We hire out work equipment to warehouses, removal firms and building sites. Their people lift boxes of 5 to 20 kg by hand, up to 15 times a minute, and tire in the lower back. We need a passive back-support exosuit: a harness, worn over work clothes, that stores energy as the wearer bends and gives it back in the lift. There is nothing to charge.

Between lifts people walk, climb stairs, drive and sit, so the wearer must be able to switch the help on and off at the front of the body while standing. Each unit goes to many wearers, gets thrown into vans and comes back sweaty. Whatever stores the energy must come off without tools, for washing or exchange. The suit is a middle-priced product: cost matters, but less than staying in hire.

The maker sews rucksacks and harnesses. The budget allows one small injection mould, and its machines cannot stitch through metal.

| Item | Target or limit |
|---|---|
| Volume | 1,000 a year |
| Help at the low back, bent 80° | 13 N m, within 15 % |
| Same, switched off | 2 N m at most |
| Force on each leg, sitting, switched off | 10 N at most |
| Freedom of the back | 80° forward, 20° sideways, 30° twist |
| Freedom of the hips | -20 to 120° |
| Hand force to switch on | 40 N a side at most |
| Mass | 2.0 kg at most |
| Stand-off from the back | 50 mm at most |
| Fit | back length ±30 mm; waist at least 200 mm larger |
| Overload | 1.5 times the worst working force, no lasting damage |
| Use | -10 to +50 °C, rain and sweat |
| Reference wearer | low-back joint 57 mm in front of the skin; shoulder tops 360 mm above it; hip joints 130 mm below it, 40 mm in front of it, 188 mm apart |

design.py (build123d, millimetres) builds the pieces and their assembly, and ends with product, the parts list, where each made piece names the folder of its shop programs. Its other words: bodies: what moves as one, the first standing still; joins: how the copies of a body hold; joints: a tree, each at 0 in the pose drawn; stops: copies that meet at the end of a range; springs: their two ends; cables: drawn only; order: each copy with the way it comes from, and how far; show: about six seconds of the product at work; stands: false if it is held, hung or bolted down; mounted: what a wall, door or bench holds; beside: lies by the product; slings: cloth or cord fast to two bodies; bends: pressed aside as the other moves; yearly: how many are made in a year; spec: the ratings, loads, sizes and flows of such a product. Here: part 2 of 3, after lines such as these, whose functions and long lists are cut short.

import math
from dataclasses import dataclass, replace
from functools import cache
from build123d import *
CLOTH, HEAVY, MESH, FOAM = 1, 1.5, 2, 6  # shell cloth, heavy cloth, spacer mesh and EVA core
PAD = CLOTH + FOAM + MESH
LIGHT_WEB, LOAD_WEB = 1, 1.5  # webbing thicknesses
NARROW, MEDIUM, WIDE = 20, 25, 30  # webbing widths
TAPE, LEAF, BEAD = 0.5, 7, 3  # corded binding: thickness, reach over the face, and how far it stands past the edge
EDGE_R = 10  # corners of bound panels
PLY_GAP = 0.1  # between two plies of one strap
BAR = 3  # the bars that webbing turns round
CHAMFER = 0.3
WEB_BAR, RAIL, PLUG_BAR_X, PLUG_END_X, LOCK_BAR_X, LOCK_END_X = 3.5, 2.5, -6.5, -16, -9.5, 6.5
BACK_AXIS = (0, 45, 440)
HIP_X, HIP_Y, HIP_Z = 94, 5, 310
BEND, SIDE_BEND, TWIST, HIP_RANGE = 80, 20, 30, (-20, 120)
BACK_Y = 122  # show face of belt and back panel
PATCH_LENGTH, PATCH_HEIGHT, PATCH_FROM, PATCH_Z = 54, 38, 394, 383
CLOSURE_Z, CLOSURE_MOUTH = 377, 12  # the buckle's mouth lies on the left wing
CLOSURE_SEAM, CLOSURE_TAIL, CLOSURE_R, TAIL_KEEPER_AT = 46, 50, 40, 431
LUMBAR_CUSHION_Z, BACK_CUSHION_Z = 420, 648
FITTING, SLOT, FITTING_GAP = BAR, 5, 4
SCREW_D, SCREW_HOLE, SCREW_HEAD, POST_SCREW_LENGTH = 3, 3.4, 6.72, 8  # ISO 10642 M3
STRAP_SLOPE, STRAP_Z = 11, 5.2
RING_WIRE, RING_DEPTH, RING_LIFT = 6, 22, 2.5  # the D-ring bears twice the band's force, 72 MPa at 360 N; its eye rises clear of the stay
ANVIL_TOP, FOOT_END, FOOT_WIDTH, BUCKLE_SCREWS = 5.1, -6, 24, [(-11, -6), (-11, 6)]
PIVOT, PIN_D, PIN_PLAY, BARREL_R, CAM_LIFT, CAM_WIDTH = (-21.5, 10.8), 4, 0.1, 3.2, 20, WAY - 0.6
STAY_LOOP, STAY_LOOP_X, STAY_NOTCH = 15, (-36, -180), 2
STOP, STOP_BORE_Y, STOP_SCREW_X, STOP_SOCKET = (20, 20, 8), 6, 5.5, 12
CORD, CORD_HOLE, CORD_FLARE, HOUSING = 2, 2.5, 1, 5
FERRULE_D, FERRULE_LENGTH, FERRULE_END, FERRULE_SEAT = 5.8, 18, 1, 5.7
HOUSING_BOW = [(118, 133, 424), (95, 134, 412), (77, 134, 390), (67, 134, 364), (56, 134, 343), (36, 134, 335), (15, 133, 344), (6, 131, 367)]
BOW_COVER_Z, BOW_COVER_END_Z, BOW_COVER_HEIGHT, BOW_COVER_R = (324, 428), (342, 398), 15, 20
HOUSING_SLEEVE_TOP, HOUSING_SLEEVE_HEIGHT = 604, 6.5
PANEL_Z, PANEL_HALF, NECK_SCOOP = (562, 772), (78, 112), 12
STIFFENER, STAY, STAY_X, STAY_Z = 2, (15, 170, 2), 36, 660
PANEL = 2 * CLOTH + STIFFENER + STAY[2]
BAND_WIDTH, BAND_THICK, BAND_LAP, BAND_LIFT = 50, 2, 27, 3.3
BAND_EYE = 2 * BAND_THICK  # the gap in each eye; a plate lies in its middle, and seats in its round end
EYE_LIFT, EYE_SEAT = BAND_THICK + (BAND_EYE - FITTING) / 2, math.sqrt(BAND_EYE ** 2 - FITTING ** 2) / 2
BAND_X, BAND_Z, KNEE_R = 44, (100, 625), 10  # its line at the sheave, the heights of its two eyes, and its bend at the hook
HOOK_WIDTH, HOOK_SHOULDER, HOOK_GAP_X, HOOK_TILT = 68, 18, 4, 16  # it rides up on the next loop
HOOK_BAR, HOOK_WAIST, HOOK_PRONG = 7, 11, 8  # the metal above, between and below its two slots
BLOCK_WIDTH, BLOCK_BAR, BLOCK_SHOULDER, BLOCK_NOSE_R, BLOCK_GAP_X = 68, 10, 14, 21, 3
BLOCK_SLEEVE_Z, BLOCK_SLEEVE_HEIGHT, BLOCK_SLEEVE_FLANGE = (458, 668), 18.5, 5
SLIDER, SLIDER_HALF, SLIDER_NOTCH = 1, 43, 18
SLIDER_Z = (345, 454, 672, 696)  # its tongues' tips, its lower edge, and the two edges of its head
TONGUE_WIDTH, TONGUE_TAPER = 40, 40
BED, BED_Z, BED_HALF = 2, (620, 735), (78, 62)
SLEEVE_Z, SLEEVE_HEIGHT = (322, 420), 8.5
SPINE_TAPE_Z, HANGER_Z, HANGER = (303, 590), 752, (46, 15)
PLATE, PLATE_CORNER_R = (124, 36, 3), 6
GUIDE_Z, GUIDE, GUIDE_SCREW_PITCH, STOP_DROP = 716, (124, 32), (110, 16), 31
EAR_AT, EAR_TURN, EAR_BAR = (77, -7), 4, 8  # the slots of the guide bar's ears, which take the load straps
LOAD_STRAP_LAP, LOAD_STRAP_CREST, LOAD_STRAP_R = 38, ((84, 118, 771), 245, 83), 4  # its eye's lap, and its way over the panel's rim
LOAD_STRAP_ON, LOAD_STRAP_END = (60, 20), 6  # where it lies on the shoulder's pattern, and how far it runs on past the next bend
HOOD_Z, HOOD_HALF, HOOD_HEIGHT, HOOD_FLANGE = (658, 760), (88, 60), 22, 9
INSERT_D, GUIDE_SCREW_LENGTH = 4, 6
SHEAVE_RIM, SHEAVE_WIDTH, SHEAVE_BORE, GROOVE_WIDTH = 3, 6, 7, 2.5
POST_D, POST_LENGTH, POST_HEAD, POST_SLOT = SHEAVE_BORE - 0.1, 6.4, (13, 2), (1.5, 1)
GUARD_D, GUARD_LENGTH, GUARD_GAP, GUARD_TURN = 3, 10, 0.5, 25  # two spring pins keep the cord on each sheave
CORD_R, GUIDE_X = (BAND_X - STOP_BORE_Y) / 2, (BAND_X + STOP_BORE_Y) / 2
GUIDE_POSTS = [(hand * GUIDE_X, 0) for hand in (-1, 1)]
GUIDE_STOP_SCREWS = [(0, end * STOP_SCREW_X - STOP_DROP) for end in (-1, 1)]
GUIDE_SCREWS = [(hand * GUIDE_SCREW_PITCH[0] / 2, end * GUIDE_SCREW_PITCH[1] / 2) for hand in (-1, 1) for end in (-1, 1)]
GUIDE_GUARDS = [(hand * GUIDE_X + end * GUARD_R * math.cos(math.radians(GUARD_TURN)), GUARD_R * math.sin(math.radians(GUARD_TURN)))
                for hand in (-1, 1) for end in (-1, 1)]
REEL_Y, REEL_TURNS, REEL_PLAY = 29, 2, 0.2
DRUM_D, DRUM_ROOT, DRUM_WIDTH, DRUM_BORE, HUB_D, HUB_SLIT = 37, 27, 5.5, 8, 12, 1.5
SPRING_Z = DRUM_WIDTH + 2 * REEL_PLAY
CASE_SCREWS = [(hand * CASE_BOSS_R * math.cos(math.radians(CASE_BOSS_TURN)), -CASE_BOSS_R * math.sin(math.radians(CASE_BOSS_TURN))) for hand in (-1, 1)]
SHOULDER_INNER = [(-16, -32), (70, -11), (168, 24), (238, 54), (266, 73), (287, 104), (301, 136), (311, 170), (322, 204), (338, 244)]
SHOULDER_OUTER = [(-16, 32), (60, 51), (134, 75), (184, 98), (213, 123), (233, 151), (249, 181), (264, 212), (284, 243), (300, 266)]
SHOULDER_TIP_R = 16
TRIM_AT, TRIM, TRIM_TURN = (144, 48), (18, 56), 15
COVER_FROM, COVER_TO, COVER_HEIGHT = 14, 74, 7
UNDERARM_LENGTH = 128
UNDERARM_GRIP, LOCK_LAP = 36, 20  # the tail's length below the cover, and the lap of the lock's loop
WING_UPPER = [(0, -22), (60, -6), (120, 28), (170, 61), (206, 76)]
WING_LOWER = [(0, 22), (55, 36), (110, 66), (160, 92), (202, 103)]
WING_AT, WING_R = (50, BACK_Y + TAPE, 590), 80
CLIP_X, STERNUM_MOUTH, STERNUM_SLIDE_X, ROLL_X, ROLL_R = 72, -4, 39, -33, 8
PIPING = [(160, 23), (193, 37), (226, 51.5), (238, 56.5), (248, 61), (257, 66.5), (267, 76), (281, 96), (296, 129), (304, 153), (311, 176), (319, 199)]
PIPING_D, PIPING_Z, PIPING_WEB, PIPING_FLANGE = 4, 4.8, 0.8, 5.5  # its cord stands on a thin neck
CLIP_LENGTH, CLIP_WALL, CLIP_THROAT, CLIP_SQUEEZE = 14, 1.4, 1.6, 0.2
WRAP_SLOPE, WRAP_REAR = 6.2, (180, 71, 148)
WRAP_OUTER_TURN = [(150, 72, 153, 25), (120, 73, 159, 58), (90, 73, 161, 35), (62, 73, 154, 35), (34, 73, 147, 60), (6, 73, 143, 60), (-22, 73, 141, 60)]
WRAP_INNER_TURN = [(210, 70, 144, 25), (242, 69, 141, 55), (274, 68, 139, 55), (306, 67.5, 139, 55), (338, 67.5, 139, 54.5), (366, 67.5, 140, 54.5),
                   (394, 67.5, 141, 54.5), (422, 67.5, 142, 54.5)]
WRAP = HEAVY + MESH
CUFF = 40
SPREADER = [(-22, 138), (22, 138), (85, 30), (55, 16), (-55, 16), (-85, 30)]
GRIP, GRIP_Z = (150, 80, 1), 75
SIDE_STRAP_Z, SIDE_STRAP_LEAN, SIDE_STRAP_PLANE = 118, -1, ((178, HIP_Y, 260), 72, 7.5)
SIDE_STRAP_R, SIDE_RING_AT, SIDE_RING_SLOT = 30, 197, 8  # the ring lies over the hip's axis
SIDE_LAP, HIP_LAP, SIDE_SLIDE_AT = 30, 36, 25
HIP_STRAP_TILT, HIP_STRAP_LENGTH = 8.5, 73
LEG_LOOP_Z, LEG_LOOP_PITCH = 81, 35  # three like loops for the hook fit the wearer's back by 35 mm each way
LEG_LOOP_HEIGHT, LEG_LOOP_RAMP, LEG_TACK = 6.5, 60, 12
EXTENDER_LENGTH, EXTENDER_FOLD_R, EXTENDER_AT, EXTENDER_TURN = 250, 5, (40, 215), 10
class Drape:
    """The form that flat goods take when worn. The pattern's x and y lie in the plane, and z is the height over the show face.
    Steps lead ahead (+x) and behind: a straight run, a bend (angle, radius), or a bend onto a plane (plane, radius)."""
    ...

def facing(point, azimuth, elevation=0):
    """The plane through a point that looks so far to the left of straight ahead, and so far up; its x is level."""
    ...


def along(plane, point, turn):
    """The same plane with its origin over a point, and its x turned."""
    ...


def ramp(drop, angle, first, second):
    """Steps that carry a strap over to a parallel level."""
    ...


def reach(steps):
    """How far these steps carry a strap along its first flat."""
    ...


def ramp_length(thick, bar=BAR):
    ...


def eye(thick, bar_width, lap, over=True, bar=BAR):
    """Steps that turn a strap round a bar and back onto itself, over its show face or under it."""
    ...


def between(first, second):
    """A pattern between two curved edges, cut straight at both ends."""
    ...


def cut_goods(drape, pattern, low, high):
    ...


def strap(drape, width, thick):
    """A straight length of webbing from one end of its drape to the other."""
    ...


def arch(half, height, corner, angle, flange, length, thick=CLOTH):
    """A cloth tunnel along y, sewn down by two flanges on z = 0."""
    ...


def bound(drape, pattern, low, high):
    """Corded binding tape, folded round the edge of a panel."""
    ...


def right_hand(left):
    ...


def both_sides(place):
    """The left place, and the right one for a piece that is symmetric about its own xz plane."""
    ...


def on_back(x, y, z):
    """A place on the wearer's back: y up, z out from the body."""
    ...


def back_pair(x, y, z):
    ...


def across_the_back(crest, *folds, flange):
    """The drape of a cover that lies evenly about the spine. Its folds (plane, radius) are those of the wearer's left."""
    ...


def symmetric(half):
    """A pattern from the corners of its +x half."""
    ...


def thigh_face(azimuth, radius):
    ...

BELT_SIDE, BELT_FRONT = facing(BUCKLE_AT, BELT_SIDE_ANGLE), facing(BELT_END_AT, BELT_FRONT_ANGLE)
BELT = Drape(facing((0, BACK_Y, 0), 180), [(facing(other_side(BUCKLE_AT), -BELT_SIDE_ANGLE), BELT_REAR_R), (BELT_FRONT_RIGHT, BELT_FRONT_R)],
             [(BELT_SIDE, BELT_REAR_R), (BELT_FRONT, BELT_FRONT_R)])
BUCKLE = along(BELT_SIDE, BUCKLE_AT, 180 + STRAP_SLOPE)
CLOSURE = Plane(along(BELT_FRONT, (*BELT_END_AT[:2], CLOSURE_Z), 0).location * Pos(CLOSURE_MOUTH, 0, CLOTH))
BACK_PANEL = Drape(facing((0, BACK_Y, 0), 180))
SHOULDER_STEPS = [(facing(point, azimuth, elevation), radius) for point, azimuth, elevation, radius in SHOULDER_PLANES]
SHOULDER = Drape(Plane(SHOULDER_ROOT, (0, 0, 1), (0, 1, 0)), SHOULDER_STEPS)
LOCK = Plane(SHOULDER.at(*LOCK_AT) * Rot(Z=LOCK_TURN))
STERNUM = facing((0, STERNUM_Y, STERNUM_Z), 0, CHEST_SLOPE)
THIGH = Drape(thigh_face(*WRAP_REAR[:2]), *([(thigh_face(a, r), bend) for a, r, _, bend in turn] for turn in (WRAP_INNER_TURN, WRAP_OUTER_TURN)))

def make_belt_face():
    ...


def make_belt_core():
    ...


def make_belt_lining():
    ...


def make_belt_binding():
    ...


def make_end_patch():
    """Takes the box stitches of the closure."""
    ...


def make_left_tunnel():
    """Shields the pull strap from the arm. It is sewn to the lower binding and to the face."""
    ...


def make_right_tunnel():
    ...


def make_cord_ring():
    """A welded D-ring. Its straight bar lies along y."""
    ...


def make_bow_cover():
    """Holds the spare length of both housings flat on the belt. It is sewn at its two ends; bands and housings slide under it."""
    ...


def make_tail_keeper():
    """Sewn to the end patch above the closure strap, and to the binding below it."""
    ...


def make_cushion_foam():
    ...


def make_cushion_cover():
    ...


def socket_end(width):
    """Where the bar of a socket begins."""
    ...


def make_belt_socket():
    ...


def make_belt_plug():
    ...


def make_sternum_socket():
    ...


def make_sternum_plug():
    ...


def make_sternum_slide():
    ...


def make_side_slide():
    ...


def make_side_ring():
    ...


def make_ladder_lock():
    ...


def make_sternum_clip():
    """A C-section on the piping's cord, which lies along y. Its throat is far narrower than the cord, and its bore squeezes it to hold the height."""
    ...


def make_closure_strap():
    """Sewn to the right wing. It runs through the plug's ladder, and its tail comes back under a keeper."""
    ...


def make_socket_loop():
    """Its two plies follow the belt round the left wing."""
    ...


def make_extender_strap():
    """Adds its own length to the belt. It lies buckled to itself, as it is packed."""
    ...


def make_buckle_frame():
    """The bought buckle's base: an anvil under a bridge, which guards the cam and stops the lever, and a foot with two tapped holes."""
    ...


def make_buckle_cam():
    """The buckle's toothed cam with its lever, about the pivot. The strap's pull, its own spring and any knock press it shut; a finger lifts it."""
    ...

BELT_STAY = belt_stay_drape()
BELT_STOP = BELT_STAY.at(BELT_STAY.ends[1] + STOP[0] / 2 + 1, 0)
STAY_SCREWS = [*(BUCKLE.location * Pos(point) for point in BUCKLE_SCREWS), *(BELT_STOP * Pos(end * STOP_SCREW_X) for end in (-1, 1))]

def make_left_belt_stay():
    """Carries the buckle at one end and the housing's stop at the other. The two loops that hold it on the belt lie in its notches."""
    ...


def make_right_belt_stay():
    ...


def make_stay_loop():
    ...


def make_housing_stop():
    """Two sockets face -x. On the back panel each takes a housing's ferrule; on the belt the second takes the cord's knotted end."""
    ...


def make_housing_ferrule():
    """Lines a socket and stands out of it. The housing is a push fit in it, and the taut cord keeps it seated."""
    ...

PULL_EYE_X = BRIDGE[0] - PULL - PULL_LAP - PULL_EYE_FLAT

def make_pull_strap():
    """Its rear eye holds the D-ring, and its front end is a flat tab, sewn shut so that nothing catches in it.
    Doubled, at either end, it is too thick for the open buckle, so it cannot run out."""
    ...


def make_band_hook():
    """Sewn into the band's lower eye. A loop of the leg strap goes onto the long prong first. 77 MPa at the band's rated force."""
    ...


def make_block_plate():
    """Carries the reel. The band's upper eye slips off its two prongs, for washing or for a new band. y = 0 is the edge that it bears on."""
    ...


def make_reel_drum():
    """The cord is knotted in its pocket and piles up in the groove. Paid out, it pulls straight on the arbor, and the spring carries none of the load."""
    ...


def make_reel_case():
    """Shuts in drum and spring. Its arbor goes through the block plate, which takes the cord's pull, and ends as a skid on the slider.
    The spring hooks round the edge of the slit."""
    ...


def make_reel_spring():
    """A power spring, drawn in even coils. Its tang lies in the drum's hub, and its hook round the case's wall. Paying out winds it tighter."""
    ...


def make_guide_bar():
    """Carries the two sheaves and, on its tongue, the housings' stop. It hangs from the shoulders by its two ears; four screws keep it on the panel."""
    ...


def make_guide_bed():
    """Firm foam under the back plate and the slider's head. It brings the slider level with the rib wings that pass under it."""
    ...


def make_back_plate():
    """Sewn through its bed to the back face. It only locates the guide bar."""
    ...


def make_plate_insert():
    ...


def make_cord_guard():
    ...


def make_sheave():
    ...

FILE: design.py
def make_sheave_post():
    with BuildPart() as piece:
        Cylinder(POST_D / 2, POST_LENGTH, align=(Align.CENTER, Align.CENTER, Align.MIN))
        with Locations((0, 0, POST_LENGTH)):
            Cylinder(POST_HEAD[0] / 2, POST_HEAD[1], align=(Align.CENTER, Align.CENTER, Align.MIN))
        rims = piece.edges().filter_by(GeomType.CIRCLE).group_by(Axis.Z)
        chamfer(rims[0] + rims[-1], CHAMFER)
        Hole(SCREW_D / 2)
        with Locations((0, 0, POST_LENGTH + POST_HEAD[1])):
            Box(2 * POST_HEAD[0], POST_SLOT[0], 2 * POST_SLOT[1], mode=Mode.SUBTRACT)
    return piece.part


def screw(profile, top):
    with BuildPart() as piece:
        with BuildSketch(Plane.XZ):
            Polygon(*profile, align=None)
        revolve(axis=Axis.Z)
        with BuildSketch(Plane.XY.offset(top)):
            RegularPolygon(1, 6, major_radius=False)
        extrude(amount=-1.1, mode=Mode.SUBTRACT)
    return piece.part


def make_post_screw():
    r, length = SCREW_D / 2, POST_SCREW_LENGTH
    return screw([(0, 0), (0, -length), (r, -length), (r, r - SCREW_HEAD / 2), (SCREW_HEAD / 2, 0)], 0)


def make_guide_screw():
    r, length, head, height = SCREW_D / 2, GUIDE_SCREW_LENGTH, 5.7 / 2, 1.65  # ISO 7380 M3
    return screw([(0, height), (0, -length), (r, -length), (r, 0), (head, 0), (head, 0.3), (2.3, 1), (1.3, height)], height)


def make_guide_cover():
    """A hood that keeps hair and clothing off the sheaves. It is sewn to the panel's rim, between the load straps, and lifts for service."""
    steps = [HOOD_FLANGE, *ramp(HOOD_HEIGHT, -80, 2 * CLOTH, 3)]
    drape = Drape(Plane.XY, [*steps, HOOD_Z[1] - HOOD_Z[0] - reach(steps)])
    crest, (wide, narrow) = Drape(Plane.XY, steps).ends[0] + 2, HOOD_HALF
    half = [(0, narrow), (crest, narrow), (crest + wide - narrow, wide), (drape.ends[0], wide)]
    with BuildSketch() as pattern:
        Polygon(*[(x, -y) for x, y in half], *half[::-1], align=None)
    return cut_goods(drape, pattern.sketch, 0, CLOTH)


def make_block_sleeve():
    """A tunnel of slick nylon over block and reel. Both flanges are sewn to the slider from end to end."""
    return arch(BLOCK_WIDTH / 2 - 4, BLOCK_SLEEVE_HEIGHT, 3, 80, BLOCK_SLEEVE_FLANGE, BLOCK_SLEEVE_Z[1] - BLOCK_SLEEVE_Z[0])


def band_x(z):
    return BAND_X + (GUIDE_Z - z) * math.tan(BAND_LEAN)


def make_back_slider():
    """The floor of both block sleeves, sewn to the panel by two rows across its bare head. It bends with the back and slides on the belt,
    where its tongues lie under the bands. They lap the belt by 167 mm, and by 59 mm with the back bent 80 degrees."""
    tip, bottom, top, head = SLIDER_Z
    neck = bottom - TONGUE_TAPER
    half = [(band_x(bottom) - SLIDER_HALF + SLIDER_NOTCH / 2, bottom), (band_x(neck) - TONGUE_WIDTH / 2, neck), (band_x(tip) - TONGUE_WIDTH / 2, tip),
            (band_x(tip) + TONGUE_WIDTH / 2, tip), (band_x(neck) + TONGUE_WIDTH / 2, neck), (band_x(bottom) + SLIDER_HALF, bottom), (band_x(top) + SLIDER_HALF, top),
            (BED_HALF[0], head)]
    with BuildSketch() as pattern:
        add(symmetric(half))
        fillet(pattern.vertices().group_by(Axis.Y)[0], TONGUE_WIDTH / 2 - 3)
        fillet([v for v in pattern.vertices() if round(v.Y) in (neck, bottom)], 12)
        fillet(pattern.vertices().group_by(Axis.Y)[-1], 3)
    return cut_goods(BACK_PANEL, pattern.sketch, BED, BED + SLIDER)


def make_housing_sleeve():
    """Leads both housings down the slider. It lies between the block sleeves, and their inner seams take its flanges."""
    bottom, top, floor = BLOCK_SLEEVE_Z[0], HOUSING_SLEEVE_TOP, BACK_Y + BED + SLIDER
    foot = Vector(band_x(top) - SLIDER_HALF, floor + CLOTH, top)
    wall, seam = Plane(BAND.location * Pos(BAND.to_local_coords(foot)) * Rot(X=80)), Plane(on_back(band_x(top), foot.Y, top))
    drape = across_the_back(on_back(0, floor + HOUSING_SLEEVE_HEIGHT, top), (wall, 2), (seam, 2 * CLOTH), flange=BLOCK_SLEEVE_FLANGE - 2)
    return cut_goods(drape, symmetric([(drape.ends[0] + band_x(bottom) - band_x(top), bottom - top), (drape.ends[0], 0)]), 0, CLOTH)


def make_band_sleeve():
    """Keeps the band on the seat. It is narrower than hook and block, and catches either if an end lets go."""
    return arch(BAND_WIDTH / 2 - 1, SLEEVE_HEIGHT, 3, 80, 5, SLEEVE_Z[1] - SLEEVE_Z[0])


# The band runs straight from the sheave to the middle of the thigh: x down along it from its upper eye, z out from the body
BAND_LEAN = math.atan2(HIP_X - BAND_X, GUIDE_Z - BAND_Z[0])
BAND = Plane((BAND_X + (GUIDE_Z - BAND_Z[1]) * math.tan(BAND_LEAN), BACK_Y + BAND_LIFT, BAND_Z[1]), (math.sin(BAND_LEAN), 0, -math.cos(BAND_LEAN)), (0, 1, 0))
HIP_ARM = BAND.origin.Y - HIP_Y
LEG_PLANE = thigh_face(*WRAP_REAR[:2]).offset(HEAVY)


def down_the_band(z):
    return (BAND_Z[1] - z) / math.cos(BAND_LEAN)


# Where the hook's prong bears in the middle loop, where the band's lower eye turns, and where the band bends toward the seat
LOOP_CREST = BAND.to_local_coords(LEG_PLANE.offset(LEG_LOOP_HEIGHT).from_local_coords((0, LEG_LOOP_Z)))
HOOK_SEAT = Pos(LOOP_CREST.X, 0, LOOP_CREST.Z) * Rot(Y=WRAP_SLOPE + HOOK_TILT)
FOOT = HOOK_SEAT * Pos(-SLOT - HOOK_WAIST - SLOT - EYE_SEAT, 0, -FITTING - EYE_LIFT)
FOOT_FLAT = HOOK_BAR - EYE_SEAT + ramp_length(BAND_THICK, BAND_EYE) + BAND_THICK


def make_elastic_band():
    """Down the back, round the seat about the hip's axis, and straight to the hook. Each end is turned away from the body and sewn to itself with three bar tacks."""
    knee = (FOOT * Pos(-FOOT_FLAT - KNEE_R * math.tan(math.radians(HOOK_TILT / 2)))).position - Vector(down_the_band(HIP_Z), 0, -HIP_ARM)
    seat = math.degrees(math.asin(HIP_ARM / knee.length) - math.atan2(knee.Z, knee.X))
    steps = [down_the_band(HIP_Z), (seat, HIP_ARM), (Plane(FOOT), KNEE_R)]
    bent = Drape(Plane.XY, steps)
    run = (FOOT.position - bent.at(bent.ends[0], 0).position).length
    lower = [*eye(BAND_THICK, HOOK_BAR - EYE_SEAT, run - FOOT_FLAT + BAND_THICK, bar=BAND_EYE), (-bent.sides[0][-1].angle, KNEE_R + 2 * BAND_THICK + PLY_GAP), BAND_LAP]
    return strap(Drape(Plane.XY, [*steps, run, *lower], eye(BAND_THICK, BLOCK_BAR - EYE_SEAT, BAND_LAP, bar=BAND_EYE)), BAND_WIDTH, BAND_THICK)


def make_leg_strap():
    """Bar-tacked to the load spreader in three like loops. The hook bears at x = 0, in the middle one."""
    up, down = ramp(LEG_LOOP_HEIGHT, -LEG_LOOP_RAMP, 2 * LOAD_WEB, LOAD_WEB), ramp(LEG_LOOP_HEIGHT, LEG_LOOP_RAMP, LOAD_WEB, 2 * LOAD_WEB)
    outer_loop = [*down, LEG_LOOP_PITCH - HOOK_PRONG - 2 * reach(up), *up, HOOK_PRONG, *down, LEG_TACK]
    return strap(Drape(Plane.XY.offset(LEG_LOOP_HEIGHT), [HOOK_PRONG, *outer_loop], outer_loop), WIDE, LOAD_WEB)


def make_spine_tape():
    """Light elastic, sewn at its ends only: it keeps harness and belt together and lets the back bend."""
    return strap(Drape(Plane.XY, [SPINE_TAPE_Z[1] - SPINE_TAPE_Z[0]]), MEDIUM, LOAD_WEB)


def make_hanger_loop():
    return strap(Drape(Plane.XY, [HANGER[0], *eye(LIGHT_WEB, 10, 13, bar=12)]), HANGER[1], LIGHT_WEB)


# ---- Back panel
@cache
def panel_pattern():
    (bottom, top), (waist, shoulder) = PANEL_Z, PANEL_HALF
    with BuildSketch() as pattern:
        with BuildLine():
            Polyline((-shoulder, top), (-waist, bottom), (waist, bottom), (shoulder, top))
            ThreePointArc((shoulder, top), (0, top - NECK_SCOOP), (-shoulder, top))
        make_face()
        fillet(pattern.vertices(), 2 * EDGE_R)
    return pattern.sketch


def make_back_face():
    return cut_goods(BACK_PANEL, panel_pattern(), -CLOTH, 0)


def make_back_stiffener():
    return cut_goods(BACK_PANEL, panel_pattern(), -CLOTH - STIFFENER, -CLOTH)


def make_stay_bed():
    with BuildSketch() as pattern:
        add(panel_pattern())
        with Locations((STAY_X, STAY_Z), (-STAY_X, STAY_Z)):
            SlotOverall(STAY[1] + 0.4, STAY[0] + 0.4, rotation=90, mode=Mode.SUBTRACT)
    return cut_goods(BACK_PANEL, pattern.sketch, CLOTH - PANEL, -CLOTH - STIFFENER)


def make_stay():
    with BuildSketch() as pattern:
        SlotOverall(STAY[1], STAY[0], rotation=90)
    return cut_goods(Drape(Plane.XY), pattern.sketch, 0, STAY[2])


def make_back_lining():
    return cut_goods(BACK_PANEL, panel_pattern(), -PANEL, CLOTH - PANEL)


def make_back_binding():
    return bound(BACK_PANEL, panel_pattern(), -PANEL, 0)


# ---- Shoulder straps
@cache
def shoulder_pattern():
    with BuildSketch() as pattern:
        add(between(SHOULDER_INNER, SHOULDER_OUTER))
        fillet(pattern.vertices().group_by(Axis.X)[0], EDGE_R)
        fillet(pattern.vertices().sort_by(Axis.Y)[-2:], SHOULDER_TIP_R)
    return pattern.sketch


@cache
def make_left_shoulder_face():
    return cut_goods(SHOULDER, shoulder_pattern(), -CLOTH, 0)


@cache
def make_left_shoulder_core():
    return cut_goods(SHOULDER, shoulder_pattern(), -CLOTH - FOAM, -CLOTH)


@cache
def make_left_shoulder_lining():
    return cut_goods(SHOULDER, shoulder_pattern(), -PAD, MESH - PAD)


@cache
def make_left_shoulder_binding():
    return bound(SHOULDER, shoulder_pattern(), -PAD, 0)


@cache
def make_left_piping():
    """Runs down the inner edge, on the binding. It is the rail of the sternum clip, and is tacked flat at both ends."""
    path, count = Edge.make_spline([Vector(point) for point in PIPING]), 40
    with BuildPart() as piece:
        for k in range(count + 1):
            point, tangent = path @ (k / count), path % (k / count)
            with BuildSketch(Plane(SHOULDER.at(point.X, point.Y) * Plane((0, 0, 0), Vector(-tangent.Y, tangent.X), tangent).location)):
                with Locations((0, PIPING_Z)):
                    Circle(PIPING_D / 2)
                with Locations((-PIPING_WEB / 2, TAPE)):
                    Rectangle(PIPING_WEB, PIPING_Z - TAPE, align=Align.MIN)
                    Rectangle(PIPING_FLANGE, PIPING_WEB, align=Align.MIN)
        loft()
    return piece.part


@cache
def make_left_shoulder_trim():
    with BuildSketch() as pattern:
        with Locations(TRIM_AT):
            Rectangle(*TRIM, rotation=TRIM_TURN)
    return cut_goods(SHOULDER, pattern.sketch, TAPE, TAPE + HEAVY)


@cache
def make_left_load_strap():
    """Carries the band's force from the guide bar's ear over the panel's edge to the shoulder strap, where it is box-stitched over 60 mm."""
    start = Plane(GUIDE_BAR * Pos(-EAR_AT[0], EAR_AT[1], -LOAD_WEB) * Rot(Z=90 + EAR_TURN) * Pos(SLOT / 2))
    steps = [(facing(*LOAD_STRAP_CREST), LOAD_STRAP_R), (Plane(SHOULDER.at(*LOAD_STRAP_ON)), 2 * LOAD_STRAP_R), SHOULDER_STEPS[1], LOAD_STRAP_END]
    return strap(Drape(start, steps, eye(LOAD_WEB, EAR_BAR, LOAD_STRAP_LAP)), MEDIUM, LOAD_WEB)


@cache
def make_left_underarm_strap():
    """Its tail comes out below the lock's cover, where the hand pulls it."""
    ribs, radius = SHOULDER_STEPS[-1]
    steps = [(ribs.offset(TAPE), radius)]
    run = UNDERARM_LENGTH - Drape(LOCK, steps).ends[0]
    tail = COVER_TO + UNDERARM_GRIP - ramp_length(LIGHT_WEB)
    return strap(Drape(LOCK, [*steps, run], [WEB_BAR, *eye(LIGHT_WEB, WEB_BAR, tail)]), NARROW, LIGHT_WEB)


@cache
def make_left_rib_wing():
    """Carries the underarm strap round the ribs to the back panel."""
    drape = Drape(Plane(WING_AT, (1, 0, 0), (0, 1, 0)), [(SHOULDER_STEPS[-1][0].offset(TAPE + LIGHT_WEB), WING_R)])
    with BuildSketch() as pattern:
        add(between(WING_UPPER, WING_LOWER))
        fillet(pattern.vertices(), 5)
    return cut_goods(drape, pattern.sketch, 0, HEAVY)


def make_right_shoulder_face():
    return right_hand(make_left_shoulder_face())


def make_right_shoulder_core():
    return right_hand(make_left_shoulder_core())


def make_right_shoulder_lining():
    return right_hand(make_left_shoulder_lining())


def make_right_shoulder_binding():
    return right_hand(make_left_shoulder_binding())


def make_right_piping():
    return right_hand(make_left_piping())


def make_right_shoulder_trim():
    return right_hand(make_left_shoulder_trim())


def make_right_load_strap():
    return right_hand(make_left_load_strap())


def make_right_underarm_strap():
    return right_hand(make_left_underarm_strap())


def make_right_rib_wing():
    return right_hand(make_left_rib_wing())


def make_lock_loop():
    return strap(Drape(Plane.XY, [WEB_BAR + ramp_length(LIGHT_WEB) + LOCK_LAP], eye(LIGHT_WEB, WEB_BAR, LOCK_LAP)), NARROW, LIGHT_WEB)


def make_lock_cover():
    return arch(NARROW / 2 + 2.5, COVER_HEIGHT, 3, 60, 3, COVER_TO - COVER_FROM)


CLIP_BAR_X = CLIP_X - PIPING_D / 2 - CLIP_WALL - WEB_BAR


def make_left_sternum_strap():
    span = CLIP_BAR_X - STERNUM_MOUTH - socket_end(NARROW)
    free = span - 2 * (WEB_BAR + ramp_length(LIGHT_WEB)) - 1
    return strap(Drape(Plane.XY, [span, *eye(LIGHT_WEB, WEB_BAR, free - 14)], eye(LIGHT_WEB, WEB_BAR, 14)), NARROW, LIGHT_WEB)


def make_right_sternum_strap():
    """Its spare length is rolled up beside the plug."""
    bar_x = STERNUM_MOUTH + PLUG_BAR_X
    to_roll = bar_x - WEB_BAR - ramp_length(LIGHT_WEB) - ROLL_X + 1.5
    roll = [step for k in range(5) for step in ((180, ROLL_R - k * (LIGHT_WEB + PLY_GAP) / 2), 3)]
    return strap(Drape(Plane.XY, [*eye(LIGHT_WEB, WEB_BAR, to_roll), *roll], [bar_x + CLIP_BAR_X, *eye(LIGHT_WEB, WEB_BAR, 8)]), NARROW, LIGHT_WEB)


# ---- Thigh wraps
@cache
def wrap_stations():
    """For each face of the wrap, from the flap's end to the inner end: its foot in the pattern, its upward direction and its height."""
    rows = [(THIGH.place, *WRAP_REAR)]
    for folds, turn in zip(THIGH.sides, (WRAP_INNER_TURN, WRAP_OUTER_TURN)):
        rows += [(fold.after(fold.length), *row[:3]) for fold, row in zip(folds, turn)]
    stations = []
    for place, azimuth, radius, height in sorted(rows, key=lambda row: row[1]):
        face = Plane(place.inverse() * thigh_face(azimuth, radius).location)
        stations.append((face.origin, face.y_dir, height))
    return stations


def wrap_panel(stations, margin, corner, top=0, depth=None):
    """The part of the wrap between these stations, less a margin all round. It may begin some way under the top edge, or end at a depth under it."""
    lower = [foot + up * (height - depth if depth else BEAD + margin) for foot, up, height in stations]
    upper = [foot + up * (height - max(top, margin)) for foot, up, height in stations]
    for edge in (lower, upper):
        for end, inner in ((0, 1), (-1, -2)):
            edge[end] += (edge[inner] - edge[end]).normalized() * margin
    with BuildSketch() as pattern:
        add(between(*([(p.X, p.Y) for p in edge] for edge in (lower, upper))))
        fillet(pattern.vertices(), corner)
    return pattern.sketch


@cache
def wrap_pattern():
    return wrap_panel(wrap_stations(), 0, EDGE_R)


@cache
def make_left_wrap_face():
    return cut_goods(THIGH, wrap_pattern(), -HEAVY, 0)


@cache
def make_left_wrap_lining():
    return cut_goods(THIGH, wrap_pattern(), -WRAP, -HEAVY)


@cache
def make_left_wrap_binding():
    return bound(THIGH, wrap_pattern(), -WRAP, 0)


@cache
def make_left_loop_field():
    return cut_goods(THIGH, wrap_panel(wrap_stations()[-6:], LEAF + 1, 4, top=CUFF + 1), 0, CLOTH)


@cache
def make_left_wrap_cuff():
    """A smooth band above the loop field, where the thighs rub."""
    return cut_goods(THIGH, wrap_panel(wrap_stations()[-7:], LEAF + 1, 2, depth=CUFF), 0, CLOTH)


@cache
def make_left_hook_patch():
    return cut_goods(THIGH, wrap_panel(wrap_stations()[:4], 2 * LEAF + 2, 4, top=CUFF + 1), -WRAP - CLOTH, -WRAP)


@cache
def make_left_load_spreader():
    with BuildSketch() as pattern:
        Polygon(*SPREADER[::-1], align=None)
        fillet(pattern.vertices(), 4)
    return cut_goods(THIGH, pattern.sketch, 0, HEAVY)


@cache
def make_left_grip_patch():
    with BuildSketch() as pattern:
        with Locations((0, GRIP_Z)):
            RectangleRounded(*GRIP[:2], 12)
    return cut_goods(THIGH, pattern.sketch, -WRAP - GRIP[2], -WRAP)


def side_drape(*ending):
    """Up the outside of the hip, from the wrap to the ring."""
    outer = thigh_face(*WRAP_OUTER_TURN[2][:2])
    start = along(outer.offset(TAPE), outer.origin + outer.y_dir * SIDE_STRAP_Z, 90 + SIDE_STRAP_LEAN)
    bend = (facing(*SIDE_STRAP_PLANE), SIDE_STRAP_R)
    return Drape(start, [bend, SIDE_RING_AT - Drape(start, [bend]).ends[0], *ending])


SIDE_RING = side_drape().at(SIDE_RING_AT + SIDE_RING_SLOT / 2, 0)
HIP_EYE = SIDE_RING * Pos((SIDE_RING_SLOT + WEB_BAR) / 2, 0, LOAD_WEB + BAR / 2) * Rot(Y=HIP_STRAP_TILT) * Pos(-WEB_BAR / 2, 0, -LOAD_WEB - BAR / 2)


@cache
def make_left_side_strap():
    """Elastic: it keeps the wrap up, and bends at the hip."""
    return strap(side_drape(*eye(LOAD_WEB, WEB_BAR, SIDE_LAP)), MEDIUM, LOAD_WEB)


@cache
def make_left_hip_strap():
    """Bar-tacked to the belt's lower edge, below the stay. It runs round the ring and back through its slide, which sets the wrap's height."""
    bend = (along(BELT_SIDE.offset(TAPE), (HIP_EYE * Pos(HIP_STRAP_LENGTH)).position, 0), SIDE_STRAP_R / 2)
    run = HIP_STRAP_LENGTH - Drape(Plane(HIP_EYE), [bend]).ends[0]
    return strap(Drape(Plane(HIP_EYE), [bend, run], eye(LOAD_WEB, WEB_BAR, HIP_LAP)), MEDIUM, LOAD_WEB)


def make_right_wrap_face():
    return right_hand(make_left_wrap_face())


def make_right_wrap_lining():
    return right_hand(make_left_wrap_lining())


def make_right_wrap_binding():
    return right_hand(make_left_wrap_binding())


def make_right_loop_field():
    return right_hand(make_left_loop_field())


def make_right_wrap_cuff():
    return right_hand(make_left_wrap_cuff())


def make_right_hook_patch():
    return right_hand(make_left_hook_patch())


def make_right_load_spreader():
    return right_hand(make_left_load_spreader())


def make_right_grip_patch():
    return right_hand(make_left_grip_patch())


def make_right_side_strap():
    return right_hand(make_left_side_strap())


def make_right_hip_strap():
    return right_hand(make_left_hip_strap())


# ---- Where the pieces lie
HERE = Location()
BUCKLES = both_sides(BUCKLE.location * Pos(Z=FITTING))
PIVOTS = [place * Pos(PIVOT[0], 0, PIVOT[1]) for place in BUCKLES]
RINGS = [place * Pos(PULL_EYE_X, 0, STRAP_Z + RING_LIFT - RING_WIRE / 2) for place in BUCKLES]
STAY_LOOPS = [place for x in STAY_LOOP_X for place in both_sides(BELT_STAY.at(x, 0) * Rot(Z=90))]
LOCKS = both_sides(LOCK.location)
BLOCKS = [place * Pos(-EYE_SEAT, 0, EYE_LIFT) * Rot(Z=90) for place in both_sides(BAND.location)]
REELS = [place * Pos(0, REEL_Y, FITTING) for place in BLOCKS]
REEL_SCREWS = [place * Pos(point) for place in REELS for point in CASE_SCREWS]
HOOKS = [place * Pos(EYE_SEAT - HOOK_BAR, 0, EYE_LIFT) * Rot(Z=-90) for place in both_sides(BAND.location * FOOT)]
LEG_STRAPS = both_sides(along(LEG_PLANE, (BAND.location * HOOK_SEAT).position, -90 - math.degrees(BAND_LEAN)).location)
BLOCK_SLEEVES = both_sides(BAND.location * Pos(down_the_band(sum(BLOCK_SLEEVE_Z) / 2), 0, BED + SLIDER - BAND_LIFT) * Rot(Z=-90))
BAND_SLEEVES = both_sides(BAND.location * Pos(down_the_band(sum(SLEEVE_Z) / 2), 0, -BAND_LIFT) * Rot(Z=-90))
GUIDE_BAR = on_back(0, BACK_Y + BED + PLATE[2], GUIDE_Z)
AXLES = [GUIDE_BAR * Pos(*point, FITTING) for point in GUIDE_POSTS]
STOPS = [*both_sides(BELT_STOP * Pos(Z=FITTING)), GUIDE_BAR * Pos(0, -STOP_DROP, FITTING) * Rot(Z=90)]
POST_SCREWS = [*(GUIDE_BAR * Pos(point) for point in GUIDE_POSTS + GUIDE_STOP_SCREWS), *(both_sides(place)[k] for k in (0, 1) for place in STAY_SCREWS),
               *(place * Pos(Z=-FITTING) for place in REEL_SCREWS)]
INSERTS = [*(GUIDE_BAR * Pos(point) for point in GUIDE_SCREWS), *(place * Rot(X=180) for place in REEL_SCREWS)]
FERRULES = [place for stop in STOPS[::2] for place in both_sides(stop * Pos(STOP_SOCKET - STOP[0] / 2, STOP_BORE_Y, STOP[2] / 2) * Rot(Y=-90))]
BLOCK_RISE = (GUIDE_Z - GUIDE[1] / 2 - BLOCK_NOSE_R - REELS[0].position.Z) / math.cos(BAND_LEAN)
SHEAVE_LIFT = (POST_LENGTH - SHEAVE_WIDTH) / 2
CUSHIONS = [facing((0, BACK_Y - PAD, LUMBAR_CUSHION_Z), 0).location, facing((0, BACK_Y - PANEL, BACK_CUSHION_Z), 0).location]
PATCHES = both_sides(BELT.at(-PATCH_FROM - PATCH_LENGTH, PATCH_Z))
EXTENDER = Pos(*EXTENDER_AT) * Rot(Z=EXTENDER_TURN)

if __name__ == "__main__":
    end_patch, cushion_foam, cushion_cover = make_end_patch(), make_cushion_foam(), make_cushion_cover()

    cord_ring, stay_loop, side_ring, insert, guard = make_cord_ring(), make_stay_loop(), make_side_ring(), make_plate_insert(), make_cord_guard()
    belt_socket, belt_plug, side_slide = make_belt_socket(), make_belt_plug(), make_side_slide()
    frame, cam, housing_stop = make_buckle_frame(), make_buckle_cam(), make_housing_stop()
    pull_strap, sheave, post, block_plate = make_pull_strap(), make_sheave(), make_sheave_post(), make_block_plate()
    post_screw, guide_screw, block_sleeve, band_sleeve = make_post_screw(), make_guide_screw(), make_block_sleeve(), make_band_sleeve()
    band, hook, leg_strap, stay = make_elastic_band(), make_band_hook(), make_leg_strap(), make_stay()
    ladder_lock, lock_loop, lock_cover, clip = make_ladder_lock(), make_lock_loop(), make_lock_cover(), make_sternum_clip()
    drum, case, spring, ferrule = make_reel_drum(), make_reel_case(), make_reel_spring(), make_housing_ferrule()
    sternum = STERNUM.location
    assembly = Compound(children=[
        HERE * make_belt_face(),  # Belt face-1
        HERE * make_belt_core(),  # Belt core-1
        HERE * make_belt_lining(),  # Belt lining-1
        HERE * make_belt_binding(),  # Belt binding-1
        *[place * end_patch for place in PATCHES],  # End patch
        HERE * make_left_tunnel(),  # Left tunnel-1
        HERE * make_right_tunnel(),  # Right tunnel-1
        HERE * make_left_belt_stay(),  # Left belt stay-1
        HERE * make_right_belt_stay(),  # Right belt stay-1
        *[place * stay_loop for place in STAY_LOOPS],  # Stay loop
        *[place * housing_stop for place in STOPS],  # Housing stop
        *[place * ferrule for place in FERRULES],  # Housing ferrule
        HERE * make_bow_cover(),  # Bow cover-1
        *[place * cord_ring for place in RINGS],  # Cord ring
        *[place * cushion_foam for place in CUSHIONS],  # Cushion foam
        *[place * cushion_cover for place in CUSHIONS],  # Cushion cover
        HERE * make_closure_strap(),  # Closure strap-1
        BELT.at(TAIL_KEEPER_AT, CLOSURE_Z, CLOTH) * Rot(Z=90) * make_tail_keeper(),  # Tail keeper-1
        CLOSURE.location * Pos(socket_end(MEDIUM)) * make_socket_loop(),  # Socket loop-1
        *[place * belt_socket for place in (CLOSURE.location, EXTENDER)],  # Belt socket
        *[place * belt_plug for place in (CLOSURE.location, EXTENDER)],  # Belt plug
        EXTENDER * Pos(socket_end(MEDIUM)) * make_extender_strap(),  # Extender strap-1
        *[place * frame for place in BUCKLES],  # Buckle frame
        *[place * cam for place in PIVOTS],  # Buckle cam
        *[place * Pos(0, 0, STRAP_Z) * pull_strap for place in BUCKLES],  # Pull strap
        HERE * make_guide_bed(),  # Guide bed-1
        on_back(0, BACK_Y + BED, GUIDE_Z) * make_back_plate(),  # Back plate-1
        *[place * insert for place in INSERTS],  # Plate insert
        GUIDE_BAR * make_guide_bar(),  # Guide bar-1
        *[place * block_plate for place in BLOCKS],  # Block plate
        *[place * case for place in REELS],  # Reel case
        *[place * Pos(Z=REEL_PLAY) * drum for place in REELS],  # Reel drum
        *[place * Pos(Z=SPRING_Z) * spring for place in REELS],  # Reel spring
        *[place * Pos(0, 0, SHEAVE_LIFT) * sheave for place in AXLES],  # Sheave
        *[place * post for place in AXLES],  # Sheave post
        *[place * Rot(X=180) * post_screw for place in POST_SCREWS],  # Post screw
        *[GUIDE_BAR * Pos(*point, GUARD_LENGTH) * guard for point in GUIDE_GUARDS],  # Cord guard
        *[GUIDE_BAR * Pos(*point, FITTING) * guide_screw for point in GUIDE_SCREWS],  # Guide screw
        on_back(0, BACK_Y + TAPE, HOOD_Z[1]) * Rot(Z=-90) * make_guide_cover(),  # Guide cover-1
        HERE * make_back_slider(),  # Back slider-1
        HERE * make_housing_sleeve(),  # Housing sleeve-1
        *[place * block_sleeve for place in BLOCK_SLEEVES],  # Block sleeve
        *[place * band for place in both_sides(BAND.location)],  # Elastic band
        *[place * hook for place in HOOKS],  # Band hook
        *[place * leg_strap for place in LEG_STRAPS],  # Leg strap
        *[place * band_sleeve for place in BAND_SLEEVES],  # Band sleeve
        on_back(0, BACK_Y + TAPE, SPINE_TAPE_Z[0]) * Rot(Z=90) * make_spine_tape(),  # Spine tape-1
        on_back(0, BACK_Y + TAPE + CLOTH, HANGER_Z) * Rot(Z=90) * make_hanger_loop(),  # Hanger loop-1
        HERE * make_back_face(),  # Back face-1
        HERE * make_back_stiffener(),  # Back stiffener-1
        HERE * make_stay_bed(),  # Stay bed-1
        *[place * stay for place in back_pair(STAY_X, BACK_Y - PANEL + CLOTH, STAY_Z)],  # Stay
        HERE * make_back_lining(),  # Back lining-1
        HERE * make_back_binding(),  # Back binding-1
        HERE * make_left_shoulder_face(),  # Left shoulder face-1
        HERE * make_left_shoulder_core(),  # Left shoulder core-1
        HERE * make_left_shoulder_lining(),  # Left shoulder lining-1
        HERE * make_left_shoulder_binding(),  # Left shoulder binding-1
        HERE * make_left_piping(),  # Left piping-1
        HERE * make_left_shoulder_trim(),  # Left shoulder trim-1
        HERE * make_left_load_strap(),  # Left load strap-1
        HERE * make_left_underarm_strap(),  # Left underarm strap-1
        HERE * make_left_rib_wing(),  # Left rib wing-1
        HERE * make_right_shoulder_face(),  # Right shoulder face-1
        HERE * make_right_shoulder_core(),  # Right shoulder core-1
        HERE * make_right_shoulder_lining(),  # Right shoulder lining-1
        HERE * make_right_shoulder_binding(),  # Right shoulder binding-1
        HERE * make_right_piping(),  # Right piping-1
        HERE * make_right_shoulder_trim(),  # Right shoulder trim-1
        HERE * make_right_load_strap(),  # Right load strap-1
        HERE * make_right_underarm_strap(),  # Right underarm strap-1
        HERE * make_right_rib_wing(),  # Right rib wing-1
        *[place * ladder_lock for place in LOCKS],  # Ladder lock
        *[place * Pos(LOCK_BAR_X) * Rot(Z=180) * lock_loop for place in LOCKS],  # Lock loop
        *[place * Pos((COVER_FROM + COVER_TO) / 2) * Rot(Z=90) * lock_cover for place in LOCKS],  # Lock cover
        *[place * clip for place in both_sides(sternum * Pos(CLIP_X))],  # Sternum clip
        sternum * Pos(STERNUM_MOUTH) * make_sternum_socket(),  # Sternum socket-1
        sternum * Pos(STERNUM_MOUTH) * make_sternum_plug(),  # Sternum plug-1
        sternum * Pos(STERNUM_SLIDE_X) * make_sternum_slide(),  # Sternum slide-1
        sternum * Pos(STERNUM_MOUTH + socket_end(NARROW)) * make_left_sternum_strap(),  # Left sternum strap-1
        sternum * Pos(STERNUM_MOUTH + PLUG_BAR_X) * make_right_sternum_strap(),  # Right sternum strap-1
        HERE * make_left_wrap_face(),  # Left wrap face-1
        HERE * make_left_wrap_lining(),  # Left wrap lining-1
        HERE * make_left_wrap_binding(),  # Left wrap binding-1
        HERE * make_left_loop_field(),  # Left loop field-1
        HERE * make_left_wrap_cuff(),  # Left wrap cuff-1
        HERE * make_left_hook_patch(),  # Left hook patch-1
        HERE * make_left_load_spreader(),  # Left load spreader-1
        HERE * make_left_grip_patch(),  # Left grip patch-1
        HERE * make_left_side_strap(),  # Left side strap-1
        HERE * make_left_hip_strap(),  # Left hip strap-1
        HERE * make_right_wrap_face(),  # Right wrap face-1
        HERE * make_right_wrap_lining(),  # Right wrap lining-1
        HERE * make_right_wrap_binding(),  # Right wrap binding-1
        HERE * make_right_loop_field(),  # Right loop field-1
        HERE * make_right_wrap_cuff(),  # Right wrap cuff-1
        HERE * make_right_hook_patch(),  # Right hook patch-1
        HERE * make_right_load_spreader(),  # Right load spreader-1
        HERE * make_right_grip_patch(),  # Right grip patch-1
        HERE * make_right_side_strap(),  # Right side strap-1
        HERE * make_right_hip_strap(),  # Right hip strap-1
        *[place * side_ring for place in both_sides(SIDE_RING * Pos(Z=LOAD_WEB))],  # Side ring
        *[place * side_slide for place in both_sides(HIP_EYE * Pos(SIDE_SLIDE_AT))],  # Side slide
    ])

BLACK, CHARCOAL, GREY_MESH, ORANGE, WEBBING = "#202023 fabric", "#2a292f fabric", "#47484c fabric", "#f5991f fabric", "#18181a fabric"
SIDES = [("Left", "left", 1, 1), ("Right", "right", 2, -1)]


def made(material, finishes):
    return {name: {"folder": name.lower().replace(" ", "_"), "material": material, "finish": finish} for finish, names in finishes.items() for name in names}


def pairs(*names):
    return [f"{side} {name}" for name in names for side in ("Left", "Right")]


def acetal(name):
    return {"bought": name, "material": "acetal (POM)", "finish": "black plastic"}


def spot(place, x=0, y=0, z=0):
    return list((place * Pos(x, y, z)).position)


def way(place, x=0, y=0, z=0):
    return list((place * Pos(x, y, z)).position - place.position)


CAM_BUCKLE = "screw-on lift-lever cam buckle for 30 mm webbing, aluminium, holds 1 kN, sprung shut with 5 N at the lever"
pieces = {
    **made("fabric", {
        BLACK: ["Belt face", "Back face", "End patch", "Cushion cover", "Block sleeve", "Band sleeve", "Guide cover", "Bow cover", "Housing sleeve",
                *pairs("tunnel", "rib wing", "hook patch", "load spreader")],
        CHARCOAL: ["Lock cover", *pairs("shoulder face", "wrap face", "wrap cuff")],
        GREY_MESH: ["Belt lining", "Back lining", "Elastic band", *pairs("shoulder lining", "wrap lining")],
        "#303032 fabric": pairs("loop field"),
        "#c4c6ca fabric": pairs("shoulder trim"),
        ORANGE: ["Pull strap", *pairs("underarm strap")],
        WEBBING: ["Closure strap", "Socket loop", "Extender strap", "Tail keeper", "Stay loop", "Leg strap", "Lock loop", "Spine tape",
                  "Hanger loop", *pairs("sternum strap", "load strap", "side strap", "hip strap")]}),
    **made("foam", {"dark grey foam": ["Belt core", "Cushion foam", "Stay bed", "Guide bed", *pairs("shoulder core")]}),
    **made("silicone", {"dark grey rubber": pairs("grip patch")}),
    **made("PP", {"black plastic": ["Back plate", "Back stiffener", "Back slider"]}),
    **made("PA6", {"black plastic": ["Reel case"]}),
    **made("acetal (POM)", {"white plastic": ["Sheave", "Reel drum"]}),
    **made("aluminium 6061-T6", {"aluminium": ["Band hook", "Block plate", "Guide bar", "Stay"], "#202023 anodised": ["Housing stop", *pairs("belt stay")]}),
    **made("stainless steel 303", {"stainless steel": ["Sheave post"]}),
    **{name: {"bought": f"corded binding tape {width} mm, polyester, from the roll", "material": "fabric", "finish": finish} for width, finish, names in [
        (28, BLACK, ["Belt binding", *pairs("shoulder binding")]), (25, BLACK, ["Back binding"]), (22, CHARCOAL, pairs("wrap binding"))] for name in names},
    **{name: {"bought": "sternum rail piping with a 4 mm cord, from the roll", "material": "fabric", "finish": BLACK} for name in pairs("piping")},
    "Buckle frame": {"bought": CAM_BUCKLE, "material": "aluminium A380", "finish": "black paint",
                     "threads": [{"male": False, "d": SCREW_D, "pitch": 0.5, "from": [*point, 0], "to": [*point, ANVIL_TOP]} for point in BUCKLE_SCREWS]},
    "Buckle cam": {"bought": CAM_BUCKLE, "material": "aluminium A380", "finish": "aluminium"},
    "Belt socket": acetal("side-release buckle 25 mm"), "Belt plug": acetal("side-release buckle 25 mm"),
    "Sternum socket": acetal("side-release buckle 20 mm"), "Sternum plug": acetal("side-release buckle 20 mm"),
    "Sternum slide": acetal("tri-glide 20 mm"), "Side slide": acetal("tri-glide 25 mm"),
    "Ladder lock": acetal("ladder lock 20 mm"), "Sternum clip": acetal("sternum strap piping clip 20 mm, for 4 mm cord"),
    "Side ring": acetal("webbing loop 25 mm"),
    "Cord ring": {"bought": "welded D-ring for 30 mm webbing, 6 mm wire, polished", "material": "stainless steel 316", "finish": "stainless steel"},
    "Reel spring": {"bought": "power spring 4 x 0.35 x 1300 for a 38 mm case and a 12 mm arbor, 84 to 110 N mm over its two working turns",
                    "material": "stainless spring steel 301", "finish": "stainless steel"},
    "Housing ferrule": {"bought": "Bowden housing ferrule 5 mm, plastic", "material": "acetal (POM)", "finish": "black plastic"},
    "Cord guard": {"bought": "slotted spring pin ISO 8752, 3 x 10", "material": "stainless spring steel 301", "finish": "stainless steel"},
    "Plate insert": {"bought": "INSERT M3x3", "finish": "brass"},
    # Both screws come with a patch of thread-locker.
    "Post screw": {"bought": "ISO10642 M3x8", "finish": "stainless steel"}, "Guide screw": {"bought": "ISO7380 M3x6", "finish": "stainless steel"},
}
pieces["Back slider"]["flexible"] = True


def copies(name, first, last):
    return [f"{name}-{n}" for n in range(first, last + 1)]


bodies = {"pelvis": ["Belt face-1"],
          "trunk": [*(f"{name}-1" for name in ("Back face", "Back stiffener", "Stay bed", "Back lining", "Back binding", "Hanger loop", "Sternum socket", "Sternum plug",
                                               "Sternum slide", "Guide bed", "Back plate", "Guide bar", "Guide cover", "Back slider", "Housing sleeve")),
                    *(copy for name in ("Plate insert", "Guide screw", "Post screw", "Cord guard") for copy in copies(name, 1, 4)),
                    *copies("Housing ferrule", 3, 4), "Housing stop-3", "Cushion foam-2", "Cushion cover-2"]}
# "tie": webbing that is turned round a bar and bar-tacked to itself, tacked down on both sides of a bar, or threaded through a slide
# Socket, ladder locks and belt stays are captive in their sewn loops. Each wrap closes by hook and loop, drawn shut
# "sew" to a binding: the stitches go through the whole panel under it; to the guide bed: through it and the back face
joins = [["Belt core-1", "Belt face-1", "glue"], ["Belt core-1", "Belt lining-1", "glue"], ["Belt binding-1", "Belt face-1", "sew"], ["Belt binding-1", "Belt lining-1", "sew"],
         ["Cushion foam-1", "Belt lining-1", "glue"], ["Cushion foam-2", "Back lining-1", "glue"],
         ["Cushion cover-1", "Belt lining-1", "sew"], ["Cushion cover-2", "Back lining-1", "sew"], ["Bow cover-1", "Belt face-1", "sew"],
         ["Guide bed-1", "Back face-1", "sew"], ["Back plate-1", "Guide bed-1", "sew"], ["Back slider-1", "Guide bed-1", "sew"],
         ["Closure strap-1", "End patch-2", "sew"], ["Tail keeper-1", "End patch-2", "sew"], ["Tail keeper-1", "Belt binding-1", "sew"],
         ["Socket loop-1", "End patch-1", "sew"],
         ["Closure strap-1", "Belt plug-1", "tie"],
         ["Extender strap-1", "Belt plug-2", "tie"], ["Extender strap-1", "Belt socket-2", "tie"],
         ["Spine tape-1", "Belt binding-1", "sew"], ["Spine tape-1", "Back binding-1", "sew"],
         ["Guide cover-1", "Back binding-1", "sew"], ["Hanger loop-1", "Guide cover-1", "sew"],
         ["Back binding-1", "Back face-1", "sew"], ["Back binding-1", "Back lining-1", "sew"], ["Back stiffener-1", "Back face-1", "sew"], ["Stay bed-1", "Back lining-1", "sew"],
         ["Left sternum strap-1", "Sternum socket-1", "tie"], ["Right sternum strap-1", "Sternum plug-1", "tie"], ["Left sternum strap-1", "Sternum slide-1", "tie"]]
joins += [[f"Plate insert-{n}", piece, "press"] for n, piece in enumerate(["Back plate-1"] * 4 + ["Reel case-1"] * 2 + ["Reel case-2"] * 2, 1)]  # set with heat
joins += [[f"Housing ferrule-{n}", f"Housing stop-{min(n, 3)}", "press"] for n in range(1, 5)]
joins += [[guard, "Guide bar-1", "press"] for guard in copies("Cord guard", 1, 4)]
joints = [{"name": "back", "type": "ball", "on": "pelvis", "moves": "trunk", "at": BACK_AXIS, "axis": [1, 0, 0], "slack": True, "holds_by": "load",
           "range": {"turn": [0, BEND], "tilt": [-TWIST, TWIST], "lean": [-SIDE_BEND, SIDE_BEND]}}]
slings = [["Spine tape-1", "pelvis", "trunk"]]  # elastic webbing: it stretches with the back and stops nothing
# The slider and its three sleeves bend with the back, and ride over the belt's edge
bends = [[piece, "Belt binding-1"] for piece in ("Back slider-1", "Block sleeve-1", "Block sleeve-2", "Housing sleeve-1")]
springs, stops, cables = [], [], []


def left_cables():
    """Housing and cord of the left side, the cord as far as the sheave, each as a list of (body, point, direction or None)."""
    up, down, bore_z, cord_z, half = (0, 0, 1), (0, 0, -1), STOP[2] / 2, POST_LENGTH / 2, STOP[0] / 2
    belt_stop, back_stop, ring, sheave = STOPS[0], STOPS[2], RINGS[0], AXLES[0]
    seat, forward, rearward, floor = STOP_SOCKET - half, way(belt_stop, 1), way(belt_stop, -1), BACK_Y + BED + SLIDER + HOUSING_SLEEVE_HEIGHT / 2
    lined = (seat - FERRULE_END, seat - FERRULE_LENGTH)
    housing = [*(("pelvis", spot(belt_stop, x, STOP_BORE_Y, bore_z), rearward) for x in lined), *(("pelvis", point, None) for point in HOUSING_BOW),
               ("pelvis", (STOP_BORE_Y, floor, BOW_COVER_Z[1]), up), *(("trunk", (STOP_BORE_Y, floor, z), up) for z in (BLOCK_SLEEVE_Z[0], HOUSING_SLEEVE_TOP)),
               *(("trunk", spot(back_stop, x, STOP_BORE_Y, bore_z), up) for x in lined[::-1])]
    bow = (RING_WIRE + CORD) / 2
    cord = [*(("pelvis", spot(belt_stop, x, -STOP_BORE_Y, bore_z), forward) for x in (seat, half)),
            ("pull", spot(ring, -RING_DEPTH, -CORD, -bow), way(ring, 1)), ("pull", spot(ring, bow - RING_DEPTH), way(ring, y=1, z=1)),
            ("pull", spot(ring, -RING_DEPTH, CORD, bow), way(ring, -1)), ("pelvis", spot(belt_stop, half, STOP_BORE_Y, bore_z), rearward), *housing,
            ("trunk", spot(sheave, CORD_R, 0, cord_z), up), ("trunk", spot(sheave, 0, CORD_R, cord_z), (1, 0, 0)), ("trunk", spot(sheave, -CORD_R, 0, cord_z), down)]
    return housing, cord


def coil(reel, body):
    """The cord on a drum, in quarter turns from where it runs on to the hole that leads to its knot. Both reels wind the same way."""
    quarters = 4 * REEL_TURNS
    places = [reel * Rot(Z=-90 * k) * Pos((DRUM_ROOT + CORD) / 2 + CORD * (k < quarters - 4), 0, REEL_PLAY + DRUM_WIDTH / 2) for k in range(quarters)]
    return [[body, spot(place), way(place, y=-1)] for place in places]
